Subject: Soft jumping dome robot for our demonstration bench

Hello,

Our university laboratory works on soft actuators, and we need something small that shows visitors what they can do. We'd like a soft jumping dome robot: a tiny machine that swells into a dome when it is charged and leaps when it is discharged. We will build about 20 a year ourselves, by hand, for our own bench and for partner groups.

The robot's feet should clear the bench by 8 mm. It should be no more than 14 mm across and 5 mm tall as it stands flat, so that it fills our close-up lens. We show it beside insects, so whatever leaves the bench should weigh under 70 mg. People must be able to see the soft part working, so please put nothing opaque over it. Unpowered, it must stand on a tray tilted by 15 degrees without tipping.

Power comes from our bench supply, set to 2.7 kV and limited to 1 mA. The supply has separate charging and discharging switches, and we can fit resistors to either. A tether is fine. The robot runs in a dry room at 18 to 25 °C, on a flat insulating bench top, under a clear cover that cuts the supply when it is lifted.

One robot should last 500 jumps. When it fails, we want to swap it within a minute, without tools and without touching the supply's wiring.

Materials and bought parts should stay under 40 euros a robot, and tooling under 500 euros in all.

Our workshop has mills, lathes, filament and resin printers, a laser cutter, sheet-metal tools, and a wet bench for coating, spraying and UV curing. We also buy from moulders, machine shops, film converters and electronics distributors.

Kind regards

---

**What an 8 mm jump asks for**

Lifting 70 mg by 8 mm takes 0.00007 × 9.81 × 0.008 = 5.5 microjoules, and the take-off speed is √(2 × 9.81 × 0.008) = 0.40 m/s. The energy is tiny. The difficulty is to release it within a few milliseconds from something that weighs less than 70 mg. A battery and converter can't fit in that mass, so the supply stays on the bench and two fine wires feed the robot.

**Which soft actuator**

A liquid-filled pouch squeezed by electrodes is one candidate. At 10 mm across and 1 mm deep it holds 79 mm³, about 70 mg of oil, which uses the whole mass limit. A dielectric elastomer film needs no liquid. Voltage squeezes it thinner, its area grows, and a held edge makes it buckle into a dome. I choose a UV-cured acrylate that works without prestretch, so the frame carries no load at rest.

**What stands and what flies**

The membrane joins a rim to a central hub, and one of them must stand on the bench. If the rim stood, a hub of about 3 mg would have to drag some 53 mg into the air. So the hub stands on legs, charging the membrane sinks the rim round them, and the discharge throws the rim up. The rim then picks up the tripod. Sharing its momentum raises the speed needed to 0.40 × 56/53 = 0.42 m/s.

**Film thickness and number of films**

At 2.7 kV a 0.035 mm film sees 77 V per micrometre, a pressure of 0.263 MPa at a relative permittivity of 5. I stack six films with five sprayed electrodes between them. The inner four films work, and the outer two insulate.

With a modulus of 1.3 MPa, the balance falls at 13% radial stretch: 0.263 × 1.13⁴ × 4/6 = 0.29 MPa from the field, against 0.43 × (1.13² − 1.13⁻⁴) = 0.29 MPa in the rubber.

The span from hub edge to bore is 4.15 mm, of which 3.9 mm carries electrode and grows by 0.51 mm. The stroke is √(4.66² − 4.15²) = 2.1 mm. Films of 0.05 mm would give about 1.2 mm by the same sum, and only two working films about 1.6 mm. Two more films would add 9 mg and use most of the mass margin.

The electrodes are carbon nanotubes, which stretch with the film. Each is 9.8 mm across with a bare 2 mm island over the hub, so the glued film doesn't grow. Tails 1 mm wide run to opposite edges in turn. Three electrodes, including the outermost two, are earthed.

**Force against need**

To reach 0.42 m/s, the 53 mg rim needs 4.7 microjoules, plus 1.1 to rise through the stroke. Over 2.1 mm that is a mean of 3 mN. I estimate that the stretched membrane pulls with 70 mN on average and 260 mN at its peak, so force isn't the limit.

The limit is how fast the charge leaves. The stack is 0.37 nF flat and about 0.59 nF charged, so a 10 megohm discharge resistor gives a time constant of 4 to 6 ms. I make that resistor adjustable from 12 down to 0.1 megohms, and it sets the height. Charging through 5 megohms draws at most 2,700 V / 5 megohms = 0.54 mA.

**A clear, light rim**

Two rings grip the membrane's edge, each 12 mm outside, 10 mm in the bore and 0.275 mm thick with its adhesive. They are clear polyester, about 25 mg the pair. Aluminium rings of that size would bring the robot to about 80 mg and hide the edge. The bore is smooth, because the charged membrane folds over the upper ring's edge.

**Legs inside a sinking rim**

The rim's underside stands 3.7 mm above the soles and sinks to 1.6 mm. The glue beads below it still clear the bench by 1.2 mm. The feet stand on a 4.9 mm circle, well inside the bore.

The centre of mass is about 4 mm up, and the edge that the robot tips over is 1.4 mm from the axis, so it tips at about 19 degrees. A wider stance would lengthen the lever that bends the legs.

At the drive's peak each leg takes 0.087 N. The lever to the edge of the knuckle where the legs cross is 2.25 mm, and the leg is 0.42 mm thick there: 0.195 N·mm / 0.0073 mm³ = 27 MPa, against 45 MPa for the resin. A plain 0.35 mm leg would reach 46 MPa, so the legs taper.

**Processes for twenty a year**

A mould for the tripod would break the 500 euro tooling limit, so it is printed in resin, hub pad down. The legs then rise at their own slope without supports. Rings, membrane, hub adhesive and contact tapes are all flat and come off one laser cutter.

The main tooling is a set of like aluminium plates that slip over two 2 mm dowels. Each main layer is cut on its plate and laid from it, which keeps the layers in register within 0.05 mm.

**Getting 2.7 kV on board**

A round bite in the membrane's edge bares all tails of one polarity. Carbon paste joins them, and a carbon tape in a notch of the lower ring closes the bite and takes the wire. A bead of UV adhesive carries the wire's pull.

The leads are 0.03 mm enamelled copper, about 56 mm long, in one slack bow each. I estimate that they cost 0.2 mm of height. Each ends in a bought single-pole 3 kV plug. Its keyed, latching socket is taped to the bench 13.5 mm clear of the rim. Rubber dip, paste, bead adhesive and wire are bought too.

**Building it on its back**

1. Lay the membrane on the upper ring, whose bore slug stays on the plate as a backing, then add the lower ring.
2. Add paste, tapes, wires and beads, and solder and pot the plugs onto the wires. Raise the voltage in steps, so that weak spots in the films burn clear.
3. Dip the tripod's feet in liquid rubber and let the soles set level on coated glass.
4. Hold the tripod by its feet in the jig, lay the adhesive dot on its pad, and press the pad onto the backed membrane.

Nothing bonded is repaired. A failed robot comes off with its leads and plugs.

**Check against the brief**

- Jump of 8 mm: to be tested, at both 18 and 25 °C. Without losses I expect about 11 mm at 10 megohms. If the rubber lags by 3 ms, even a direct short may give only about 2 mm. This is the main risk: the rubber's lag has to be measured before release, and if the resistor can't make up for it, the membrane needs a rubber with less loss.
- Size: met, 12 mm across against 14, and 4.5 mm tall against 5.
- Mass off the bench: met by estimate, 56 mg (membrane 27, rings 25, tripod and feet 3, contacts 1). The two wires add under 1 mg. The connectors add 200 mg, which stay on the bench.
- Visibility: met. Rings and tripod are clear, and only the clear upper ring lies over the membrane.
- Tray at 15 degrees: met, about 19 degrees with the leads slack.
- Supply of 2.7 kV and 1 mA: met, 0.54 mA at most.
- 500 jumps: to be tested. Charged, the films see 77 × 1.13² = 98 V per micrometre, and their life at that field isn't shown.
- Swap within a minute without tools: two latches and no wiring. The latches lie flush in the model and need a tab for a finger; the time is to be tested.
- Twenty a year: met, at one in two and a half weeks, by printing, laser cutting and hand lay-up.
- 40 euros a robot and 500 euros of tooling: not costed; the connectors and jig plates have to be priced first. The printed tripod, the single cutter and the like jig plates serve both.

Some weak spots stay open. Nothing steers the robot, so an upright landing isn't assured, and the laboratory has yet to be asked whether righting it by hand will do. No stop ends the stroke; the voltage does, so the stroke must be worked out for the thinnest film and the softest rubber. The contacts are bare, so it runs only under the cover, whose switch must also drop a relay that discharges the robot. Behind each bite, electrodes of the other polarity end only 0.65 mm away, and that border depends on a lamination without voids. If samples arc there, the electrodes must be cut back behind the bite.

design.py (build123d, millimetres) builds the pieces and their assembly, and ends with product, the parts list, where each made piece names the folder of its shop programs. Its other words: bodies: what moves as one, the first standing still; joins: how the copies of a body hold; joints: a tree, each at 0 in the pose drawn; loose: taken away before the rest moves; cables: drawn only; order: each copy with the way it comes from, and how far; show: about six seconds of the product at work; flexes: a piece that bends as the hinge; in_place: wound, tied or threaded where it sits; yearly: how many are made in a year; spec: the ratings, loads, sizes and flows of such a product; turn: leaves its place by turning; drives: what moves each axis; balances: it walks, flies, swims or balances.

FILE: design.py
"""Soft jumping dome robot: a dielectric elastomer membrane in a clear rim, on a tripod.

Charged, the membrane grows in area and buckles into a wrinkled dome, and the rim sinks round the legs.
Discharged, it pulls flat and throws the rim up, and the rim takes the tripod with it."""
import math

from build123d import *


# Rim: the membrane's border between two rings of adhesive-backed film
RIM_D = 12
BORE_D = 10
ADHESIVE_T = 0.025  # stock acrylic transfer film
RING_T = 0.25 + ADHESIVE_T  # cut with its adhesive on
SEAM = 0.1  # the membrane's edge stands back between the rings
SERRATIONS, SERRATION_D, SERRATION_DEPTH = 150, 0.6, 0.04  # round the outside of each ring

# Membrane: dry-laminated films, with a nanotube electrode between each two; the outer two films are covers
FILM_T = 0.035
FILMS = 6
STACK_T = FILMS * FILM_T
BARE = 0.1  # the electrodes keep this far from the rings' bore, and their tails from the membrane's edge
ISLAND_D = 2  # no electrode over the hub, so the film that it is stuck to carries no field and doesn't grow
TAIL_W = 1  # the electrodes' tails run to the two contacts in turn

# Hub, legs and feet
HUB_D = 1.7
HUB_T = 0.15
HUB_EDGE = 0.05  # radius that the dome drapes over
HUB_Z = 3.8  # its underside, above the soles
LEGS = 3
LEG_TOP_D, LEG_KNEE_D = 0.45, 0.35  # thickest where the push bends them most: 3 MPa in a jump, 27 at the drive's peak (the resin bears 45)
KNUCKLE_D = 0.55  # where the legs cross
LEG_SLOPE = 46  # from upright
FRONT_LEG = -68  # bearing of the first leg
FOOT_CIRCLE = 4.9  # standing, it tips at 19 degrees
FOOT_D = 0.4
KNEE_Z = 1
CUFF = 0.3  # how far a foot runs on up its leg
COAT_T = 0.05  # a foot is a dipped coat on the leg's shank, sole included
SHANK_D = FOOT_D - 2 * COAT_T

# Contacts and leads
CONTACTS = 2
CONTACT_ANGLE = FRONT_LEG + 60  # bearing of the first contact, midway between two legs
TAPE_PLAY = 0.1  # each side, in its notch
NOTCH_W = TAIL_W + 2 * TAPE_PLAY
NOTCH_DEPTH = 0.7
NOTCH_CORNER = 0.2
CHANNEL_D, CHANNEL_DEPTH = TAIL_W, 0.35  # a round bite in the stack's edge bares the tails of one polarity
PASTE_W = 1.6  # how far the paste spreads along the seam
BEAD_D, BEAD_H = 0.9, 0.4
LEAD_D = 0.03

# Connector of each lead: a plug, in the supply's terminal on the bench
TERMINAL_R = 21  # 13.5 mm clear of the rim, three times the drift of a hop that starts 8 degrees off upright
CONNECTOR_W, CONNECTOR_H, CONNECTOR_EDGE = 3, 2.4, 0.3
PLUG_L, TERMINAL_L = 3, 6
NOSE_W, NOSE_H, NOSE_L = 1.9, 1.3, 4  # the plug's nose shrouds its contact, and the terminal's pin lies as deep
NOSE_KEY, NOSE_PLAY, NOSE_LEAD_IN = 0.5, 0.1, 0.3  # one corner is cut off as a key
BARB_W, BARB_H, BARB_L, BARB_AT = 0.6, 0.35, 1, 0.6  # 19 degrees going in, under the terminal's latch
LATCH_W, LATCH_SLIT = 1.5, 0.2
BOOT_D, BOOT_TIP_D, BOOT_BORE, BOOT_L = 1.4, 0.8, 0.4, 1  # the lead is soldered to the plug's contact, and potted in this boot

# Assembly jig, which is tooling and no part of the robot: like plates that slip over the same two register pins.
# Electrode masks, membrane, rings and hub adhesive are each cut on a plate and laid from it, in register within 0.05.
# One plate holds the tripod by its feet, which centres the hub within 0.1.
PIN_D, PIN_SPAN, PIN_PLAY = 2, 18, 0.02  # dowels ISO 2338 2 x 16, square to the line of the contacts
FOOT_SOCKET_D, FOOT_SOCKET_DEPTH = 0.45, 0.8

# Motion
STROKE = 2.1
TILT = 16
TILT_BEARING = 52  # of the axis that the rim rocks about
JUMP = 8

# Sizes and places that follow; heights are above the soles
MEMBRANE_D = RIM_D - 2 * SEAM
ELECTRODE_D = BORE_D - 2 * BARE
CROWN_Z = HUB_Z + HUB_T + ADHESIVE_T
RIM_Z = CROWN_Z - RING_T
CHANNEL_R = MEMBRANE_D / 2 - CHANNEL_DEPTH + CHANNEL_D / 2
BEAD_R = (RIM_D + BORE_D) / 4
KNEE = Vector(FOOT_CIRCLE / 2, 0, KNEE_Z)
UP_LEG = Vector(0, 0, 1).rotate(Axis.Y, -LEG_SLOPE)
LEG_LENGTH = (HUB_Z - KNEE_Z) / math.cos(math.radians(LEG_SLOPE))
CROSSING_Z = KNEE_Z + FOOT_CIRCLE / 2 / math.tan(math.radians(LEG_SLOPE))

# Each lead's slack way: body, point and heading, as (outward, across, up from the bench)
LEAD_Z = JUMP + RIM_Z - LEAD_D / 2
# 56 mm of lead in one wide bow. At the top of the jump the two pull with 4% of the robot's weight, and have cost it 0.2 mm
LEAD_BOW = [("bench", (13, 12, 4), (0.1, 1, -0.3)), ("bench", (18, 25, 1), (1, 0, 0))]
LEAD_WAYS = [[("rim", (7, 0, LEAD_Z - 0.2), (1, 0, -0.4)), *LEAD_BOW],
             [("rim", (6.5, 0, LEAD_Z - 0.7), (0.7, 0, -1)), ("rim", (7.5, 0, LEAD_Z - 1.3), (1, 0.2, -0.35)), *LEAD_BOW]]


def electrode():
    """The outline that nanotube ink is sprayed to: a disc with a bare middle, and a tail to one channel."""
    with BuildSketch() as outline:
        Circle(ELECTRODE_D / 2)
        Rectangle(MEMBRANE_D / 2 - BARE, TAIL_W, align=(Align.MIN, Align.CENTER))
        Circle(ISLAND_D / 2, mode=Mode.SUBTRACT)
    return outline.sketch


def make_membrane():
    """Motor, spring and guide in one piece, flat and without prestretch."""
    # The six films and their five buried electrodes (each under 0.0001 thick) are one solid
    with BuildPart() as membrane:
        with BuildSketch():
            Circle(MEMBRANE_D / 2)
            with PolarLocations(CHANNEL_R, CONTACTS):
                Circle(CHANNEL_D / 2, mode=Mode.SUBTRACT)
        extrude(amount=STACK_T)
    return membrane.part


def ring(notched):
    """One ring of the rim, plain or with a notch for each contact. Its bore is smooth, since the membrane folds over it."""
    with BuildPart() as layer:
        with BuildSketch():
            Circle(RIM_D / 2)
            Circle(BORE_D / 2, mode=Mode.SUBTRACT)
            with PolarLocations(RIM_D / 2 - SERRATION_DEPTH + SERRATION_D / 2, SERRATIONS):
                Circle(SERRATION_D / 2, mode=Mode.SUBTRACT)
            if notched:
                with PolarLocations(RIM_D / 2, CONTACTS):
                    RectangleRounded(2 * NOTCH_DEPTH, NOTCH_W, NOTCH_CORNER, mode=Mode.SUBTRACT)
        extrude(amount=RING_T)
    return layer.part


def make_lower_ring():
    return ring(notched=True)


def make_upper_ring():
    return ring(notched=False)


def make_hub_adhesive():
    """A cut dot, which lies inside the electrodes' bare island."""
    with BuildPart() as dot:
        with BuildSketch():
            Circle(HUB_D / 2 - HUB_EDGE)
        extrude(amount=ADHESIVE_T)
    return dot.part


def shin(d, bottom):
    """A round bar that stands upright to the knee, and goes on up the leg for the length of the cuff."""
    with BuildPart() as bar:
        with BuildLine():
            Polyline((KNEE.X, 0, bottom), KNEE, KNEE + UP_LEG * CUFF)
        with BuildSketch(Plane.XY.offset(bottom)):
            with Locations((KNEE.X, 0)):
                Circle(d / 2)
        sweep(transition=Transition.RIGHT)
    return bar.part


def make_tripod():
    """The hub pad, on three straight legs that cross under it like a camp stool's."""
    shank = shin(SHANK_D, COAT_T)
    with BuildPart() as leg:
        with Locations(Plane(KNEE + UP_LEG * CUFF, z_dir=UP_LEG)):
            Cone(LEG_KNEE_D / 2, LEG_TOP_D / 2, LEG_LENGTH, align=(Align.CENTER, Align.CENTER, Align.MIN))
        split(bisect_by=Plane.XY.offset(HUB_Z), keep=Keep.BOTTOM)
        add(shank)
    with BuildPart() as tripod:
        with BuildSketch(Plane.XY.offset(HUB_Z)):
            Circle(HUB_D / 2)
        extrude(amount=HUB_T)
        fillet(tripod.faces().sort_by(Axis.Z)[-1].edges(), HUB_EDGE)
        with Locations((0, 0, CROSSING_Z)):
            Sphere(KNUCKLE_D / 2)
        for k in range(LEGS):
            add(leg.part, rotation=(0, 0, 360 * k / LEGS))
    return tripod.part


def make_foot():
    """Dark rubber that grips the floor. The leg is dipped to its shoulder, so the coat takes the shank's shape and has no fit;
    the three soles set level on release-coated glass."""
    outside, shank = shin(FOOT_D, 0), shin(SHANK_D, COAT_T)
    with BuildPart() as foot:
        add(outside)
        add(shank, mode=Mode.SUBTRACT)
    return foot.part


def make_contact_tape():
    """Carbon tape in a notch of the lower ring: pressed onto the wet paste, it closes the channel and takes the lead."""
    with BuildPart() as tape:
        with BuildSketch():
            with Locations((RIM_D / 2, 0)):
                RectangleRounded(NOTCH_DEPTH - TAPE_PLAY, TAIL_W, NOTCH_CORNER - TAPE_PLAY, align=(Align.MAX, Align.CENTER))
        extrude(amount=RING_T)
    return tape.part


def make_contact_paste():
    """Dabbed through the open notch onto the channel's wall, while air leaves at the side: it joins all tails of one polarity."""
    with BuildPart() as paste:
        with BuildSketch():
            with Locations((CHANNEL_R, 0)):
                Circle(CHANNEL_D / 2)
            Circle(RIM_D / 2, mode=Mode.INTERSECT)
        extrude(amount=STACK_T)
        with BuildSketch():
            Rectangle(RIM_D, PASTE_W, align=(Align.MIN, Align.CENTER))
            Circle(RIM_D / 2, mode=Mode.INTERSECT)
            Circle(MEMBRANE_D / 2, mode=Mode.SUBTRACT)
        extrude(amount=STACK_T)
    return paste.part


def make_glue_bead():
    """A drop over the bared end of a lead, which is pressed into its tape; it takes the lead's pull."""
    drop_r = (BEAD_H**2 + (BEAD_D / 2) ** 2) / (2 * BEAD_H)
    with BuildPart() as bead:
        with Locations((0, 0, drop_r - BEAD_H)):
            Sphere(drop_r)
        split(bisect_by=Plane.XY, keep=Keep.BOTTOM)
    return bead.part


def nose_section(play):
    """The keyed section that plug and terminal share."""
    with BuildSketch() as section:
        Rectangle(NOSE_W + play, NOSE_H + play)
        chamfer(section.vertices().group_by(Axis.Y)[0].sort_by(Axis.X)[0], NOSE_KEY)
    return section.sketch


def make_plug():
    """Ends a lead, so that the robot comes off the bench with its two leads. It goes in along +x."""
    section = nose_section(0)
    with BuildPart() as plug:
        with BuildSketch(Plane.YZ):
            RectangleRounded(CONNECTOR_W, CONNECTOR_H, CONNECTOR_EDGE)
        extrude(amount=-PLUG_L)
        with BuildSketch(Plane.YZ):
            add(section)
        extrude(amount=NOSE_L)
        chamfer(plug.faces().sort_by(Axis.X)[-1].edges(), NOSE_LEAD_IN)
        with BuildSketch(Plane.XZ):
            with Locations((BARB_AT, NOSE_H / 2)):
                Polygon((0, 0), (BARB_L, 0), (0, BARB_H), align=None)
        extrude(amount=BARB_W / 2, both=True)
        with Locations(Plane((-PLUG_L, 0, 0), z_dir=(-1, 0, 0))):
            Cone(BOOT_D / 2, BOOT_TIP_D / 2, BOOT_L, align=(Align.CENTER, Align.CENTER, Align.MIN))
            Cylinder(BOOT_BORE / 2, BOOT_L, align=(Align.CENTER, Align.CENTER, Align.MIN), mode=Mode.SUBTRACT)
    return plug.part


def make_terminal():
    """The insulated socket at the end of one of the supply's cables, taped to the bench. Lifting its latch frees the plug."""
    section = nose_section(NOSE_PLAY)
    with BuildPart() as terminal:
        with BuildSketch(Plane.YZ):
            RectangleRounded(CONNECTOR_W, CONNECTOR_H, CONNECTOR_EDGE)
        extrude(amount=TERMINAL_L)
        with BuildSketch(Plane.YZ):
            add(section)
        extrude(amount=NOSE_L + NOSE_PLAY, mode=Mode.SUBTRACT)
        with BuildSketch():
            with GridLocations(0, LATCH_W + LATCH_SLIT, 1, 2):
                Rectangle(NOSE_L, LATCH_SLIT, align=(Align.MIN, Align.CENTER))
            with Locations((BARB_AT + BARB_L / 2, 0)):
                Rectangle(BARB_L + NOSE_PLAY, BARB_W + NOSE_PLAY)
        extrude(amount=CONNECTOR_H, mode=Mode.SUBTRACT)
    return terminal.part


if __name__ == "__main__":
    aloft = Pos(0, 0, JUMP)
    legs = [aloft * Rot(0, 0, FRONT_LEG + 360 * k / LEGS) for k in range(LEGS)]
    sides = [Rot(0, 0, CONTACT_ANGLE + 360 * k / CONTACTS) for k in range(CONTACTS)]
    rim = aloft * sides[0]
    connectors = [side * Pos(TERMINAL_R, 0, CONNECTOR_H / 2) * Rot(0, 0, -90) for side in sides]
    foot, plug, terminal = make_foot(), make_plug(), make_terminal()
    tape, paste, bead = make_contact_tape(), make_contact_paste(), make_glue_bead()
    assembly = Compound(children=[
        legs[0] * make_tripod(),  # Tripod-1
        *[leg * foot for leg in legs],  # Foot
        legs[0] * Pos(0, 0, HUB_Z + HUB_T) * make_hub_adhesive(),  # Hub adhesive-1
        rim * Pos(0, 0, RIM_Z) * make_lower_ring(),  # Lower ring-1
        rim * Pos(0, 0, CROWN_Z) * make_membrane(),  # Membrane-1
        rim * Pos(0, 0, CROWN_Z + STACK_T) * make_upper_ring(),  # Upper ring-1
        *[aloft * side * Pos(0, 0, RIM_Z) * tape for side in sides],  # Contact tape
        *[aloft * side * Pos(0, 0, CROWN_Z) * paste for side in sides],  # Contact paste
        *[aloft * side * Pos(BEAD_R, 0, RIM_Z) * bead for side in sides],  # Glue bead
        *[place * plug for place in connectors],  # Plug
        *[place * terminal for place in connectors],  # Terminal
    ])


def turned(side, vector):
    """A point or heading, given as (outward, across, up), on the side of that contact."""
    return list(Vector(vector).rotate(Axis.Z, CONTACT_ANGLE + 360 * side / CONTACTS))


def lead(side, way):
    """An enamelled copper lead from under its glue bead, along its way, and through the boot to its plug's contact."""
    boot = [("bench", (TERMINAL_R, across, CONNECTOR_H / 2), (0, -1, 0)) for across in (PLUG_L + BOOT_L, PLUG_L)]
    points = [("rim", (BEAD_R, 0, LEAD_Z), (1, 0, 0)), *way, *boot]
    return {"d": LEAD_D, "finish": "copper", "through": [[body, turned(side, point), turned(side, heading)] for body, point, heading in points]}


def hop(lean):
    return [{"move": {"flight": -JUMP, "stroke.turn": 0}, "seconds": 0.5},
            {"move": {"stroke.slide": -STROKE}, "seconds": 0.7},
            {"move": {"stroke.slide": -STROKE}, "seconds": 1},
            {"move": {"stroke.slide": 0}, "seconds": 0.3},
            {"move": {"flight": 0, "stroke.turn": lean}, "seconds": 0.5}]


FEET = [f"Foot-{k + 1}" for k in range(LEGS)]
TAPES, PASTES, BEADS, PLUGS, TERMINALS = ([f"{name}-{k + 1}" for k in range(CONTACTS)] for name in ("Contact tape", "Contact paste", "Glue bead", "Plug", "Terminal"))
LAYERS = ["Upper ring-1", "Membrane-1", "Lower ring-1"]
ABOVE, BELOW = {"from": [0, 0, 1], "travel": 5}, {"from": [0, 0, -1], "travel": 5}

product = {
    "name": "Soft jumping dome robot",
    "yearly": 20,  # a laboratory builds them by hand
    "pieces": {
        # The maker casts, sprays and laminates the stack on the jig's pins, to the lay-up in its process, and then cuts it out.
        # "rubber" is its UV-cured acrylate elastomer (PHDE)
        "Membrane": {"folder": "membrane", "material": "rubber", "finish": "clear"},
        "Lower ring": {"folder": "lower_ring", "material": "PET", "finish": "clear"},
        "Upper ring": {"folder": "upper_ring", "material": "PET", "finish": "clear"},
        # "acrylic" is soft acrylic transfer adhesive
        "Hub adhesive": {"folder": "hub_adhesive", "material": "acrylic", "finish": "clear"},
        "Tripod": {"folder": "tripod", "material": "resin", "finish": "clear"},
        "Foot": {"bought": "air-drying liquid rubber dip coating", "material": "rubber", "finish": "dark grey rubber", "grams": 0.0001},
        # "rubber" is carbon-filled conductive adhesive tape
        "Contact tape": {"folder": "contact_tape", "material": "rubber", "finish": "black rubber"},
        "Contact paste": {"bought": "conductive carbon-filled resin paste", "material": "resin", "finish": "dark grey plastic", "grams": 0.0001},
        "Glue bead": {"bought": "clear UV-curing resin adhesive", "material": "resin", "finish": "clear", "grams": 0.0002},
        "Plug": {"bought": "subminiature high-voltage plug, single pole, 3 kV, keyed and shrouded", "material": "PA6", "finish": "white plastic", "grams": 0.05},
        "Terminal": {"bought": "subminiature high-voltage socket, single pole, 3 kV, keyed and latching", "material": "PA6", "finish": "white plastic", "grams": 0.05},
    },
    "bodies": {"bench": [*TERMINALS, *PLUGS], "tripod": ["Tripod-1", "Hub adhesive-1", *FEET], "rim": [*LAYERS, *TAPES, *PASTES, *BEADS]},
    "joins": [
        *[[upper, lower, "glue"] for upper, lower in zip(LAYERS, LAYERS[1:])],
        ["Hub adhesive-1", "Membrane-1", "glue"],
        ["Tripod-1", "Hub adhesive-1", "glue"],
        *[[foot, "Tripod-1", "glue"] for foot in FEET],
        *[[contact, "Membrane-1", "glue"] for contact in TAPES + PASTES],
        *[[bead, tape, "glue"] for bead, tape in zip(BEADS, TAPES)],
        *[[plug, terminal, "snap"] for plug, terminal in zip(PLUGS, TERMINALS)],
    ],
    "joints": [
        {"name": "flight", "type": "slide", "on": "bench", "moves": "tripod", "at": [0, 0, JUMP], "axis": [0, 0, 1], "range": [-JUMP, 0], "loose": True},
        # The membrane drives the stroke, down from flat; no stop ends it. The rim also rocks on the hub in flight, about any level axis;
        {"name": "stroke", "type": "turn-slide", "on": "tripod", "moves": "rim", "at": [0, 0, JUMP + CROWN_Z], "axis": [0, 0, 1],
         "about": list(Vector(1, 0).rotate(Axis.Z, TILT_BEARING)), "range": {"slide": [-STROKE, 0], "turn": [-TILT, TILT]}, "flexes": "Membrane-1"},
    ],
    # 2.7 kV is 77 V a micron on the four inner films: the electrodes' 3.9 mm of the 4.15 mm span grow by 13%, and the rim sinks 2.1 mm.
    # Shorted, the stack (1.3 MPa) pulls with 0.26 N at first and 0.07 N on average; the rim weighs 0.0005 N.
    # With tripod and leads to lift, 8 mm take 420 mm/s; the discharge below gives 500.
    # The membrane alone is the motor; "by" names it and the hub that it pushes
    "drives": [{"joint": "stroke.slide", "by": ["Tripod-1", "Membrane-1"], "rated": 0.07, "peak": 0.26, "speed": 500}],
    # One rail: 2.7 kV, limited to 1 mA, from a bench supply in its own cabinet. The robot has no board, brake, encoder or sensor.
    # Plus: charging switch, 5 megohms, Terminal-1, Plug-1, lead 1, tape, paste, two electrodes.
    # Earth: three electrodes, paste, tape, lead 2, Plug-2, Terminal-2.
    # The stack is 0.37 nF flat; charged, it is 0.59 nF and holds 2.2 mJ. Its electrodes are buried, and the bare contacts are 10.8 mm apart.
    # A second switch discharges it through 10 megohms. The membrane shortens only as fast as its charge leaves: it pulls with 0.03 N,
    # is flat after 4.8 ms with the rim at 500 mm/s, and lifts the feet 11 mm before the rubber's losses (7.8 mm at 12 megohms).
    # The resistor is adjustable from 12 down to 0.1 megohms, to make up for those losses: 3 megohms give 10 mm if the rubber lags by 1 ms.
    # The stop button and the bench cover's switch cut the supply and drop a relay that discharges it through the same resistor.
    "cables": [lead(side, way) for side, way in enumerate(LEAD_WAYS)],
    # The robot is built on its back, on the jig's pins. The slug of the upper ring's bore stays on the plate, under its liner,
    # and backs the membrane while the hub is pressed on.
    "order": [
        {"put": LAYERS[:1]},
        *[{"put": [layer], **BELOW} for layer in LAYERS[1:]],
        {"put": PASTES, "in_place": "poured"},
        {"put": TAPES, **BELOW},
        {"put": BEADS, "in_place": "poured"},
        {"group": "legs", "steps": [{"put": ["Tripod-1"]}, {"put": FEET, "in_place": "poured"}, {"put": ["Hub adhesive-1"], **ABOVE}]},
        {"put": ["@legs"], **BELOW},
        {"put": TERMINALS, **ABOVE},
        *[{"put": [plug], "from": turned(side, (0, 1, 0)), "travel": 2 * NOSE_L} for side, plug in enumerate(PLUGS)],
    ],
    "balances": True,  # it jumps; at rest it stands on its three feet without power
    # The two connectors that are drawn with it add 200 mg, which stay on the bench.
    "spec": {"grams": 0.256, "volts": 2700},
    "show": [*hop(-TILT), *hop(0)],
}
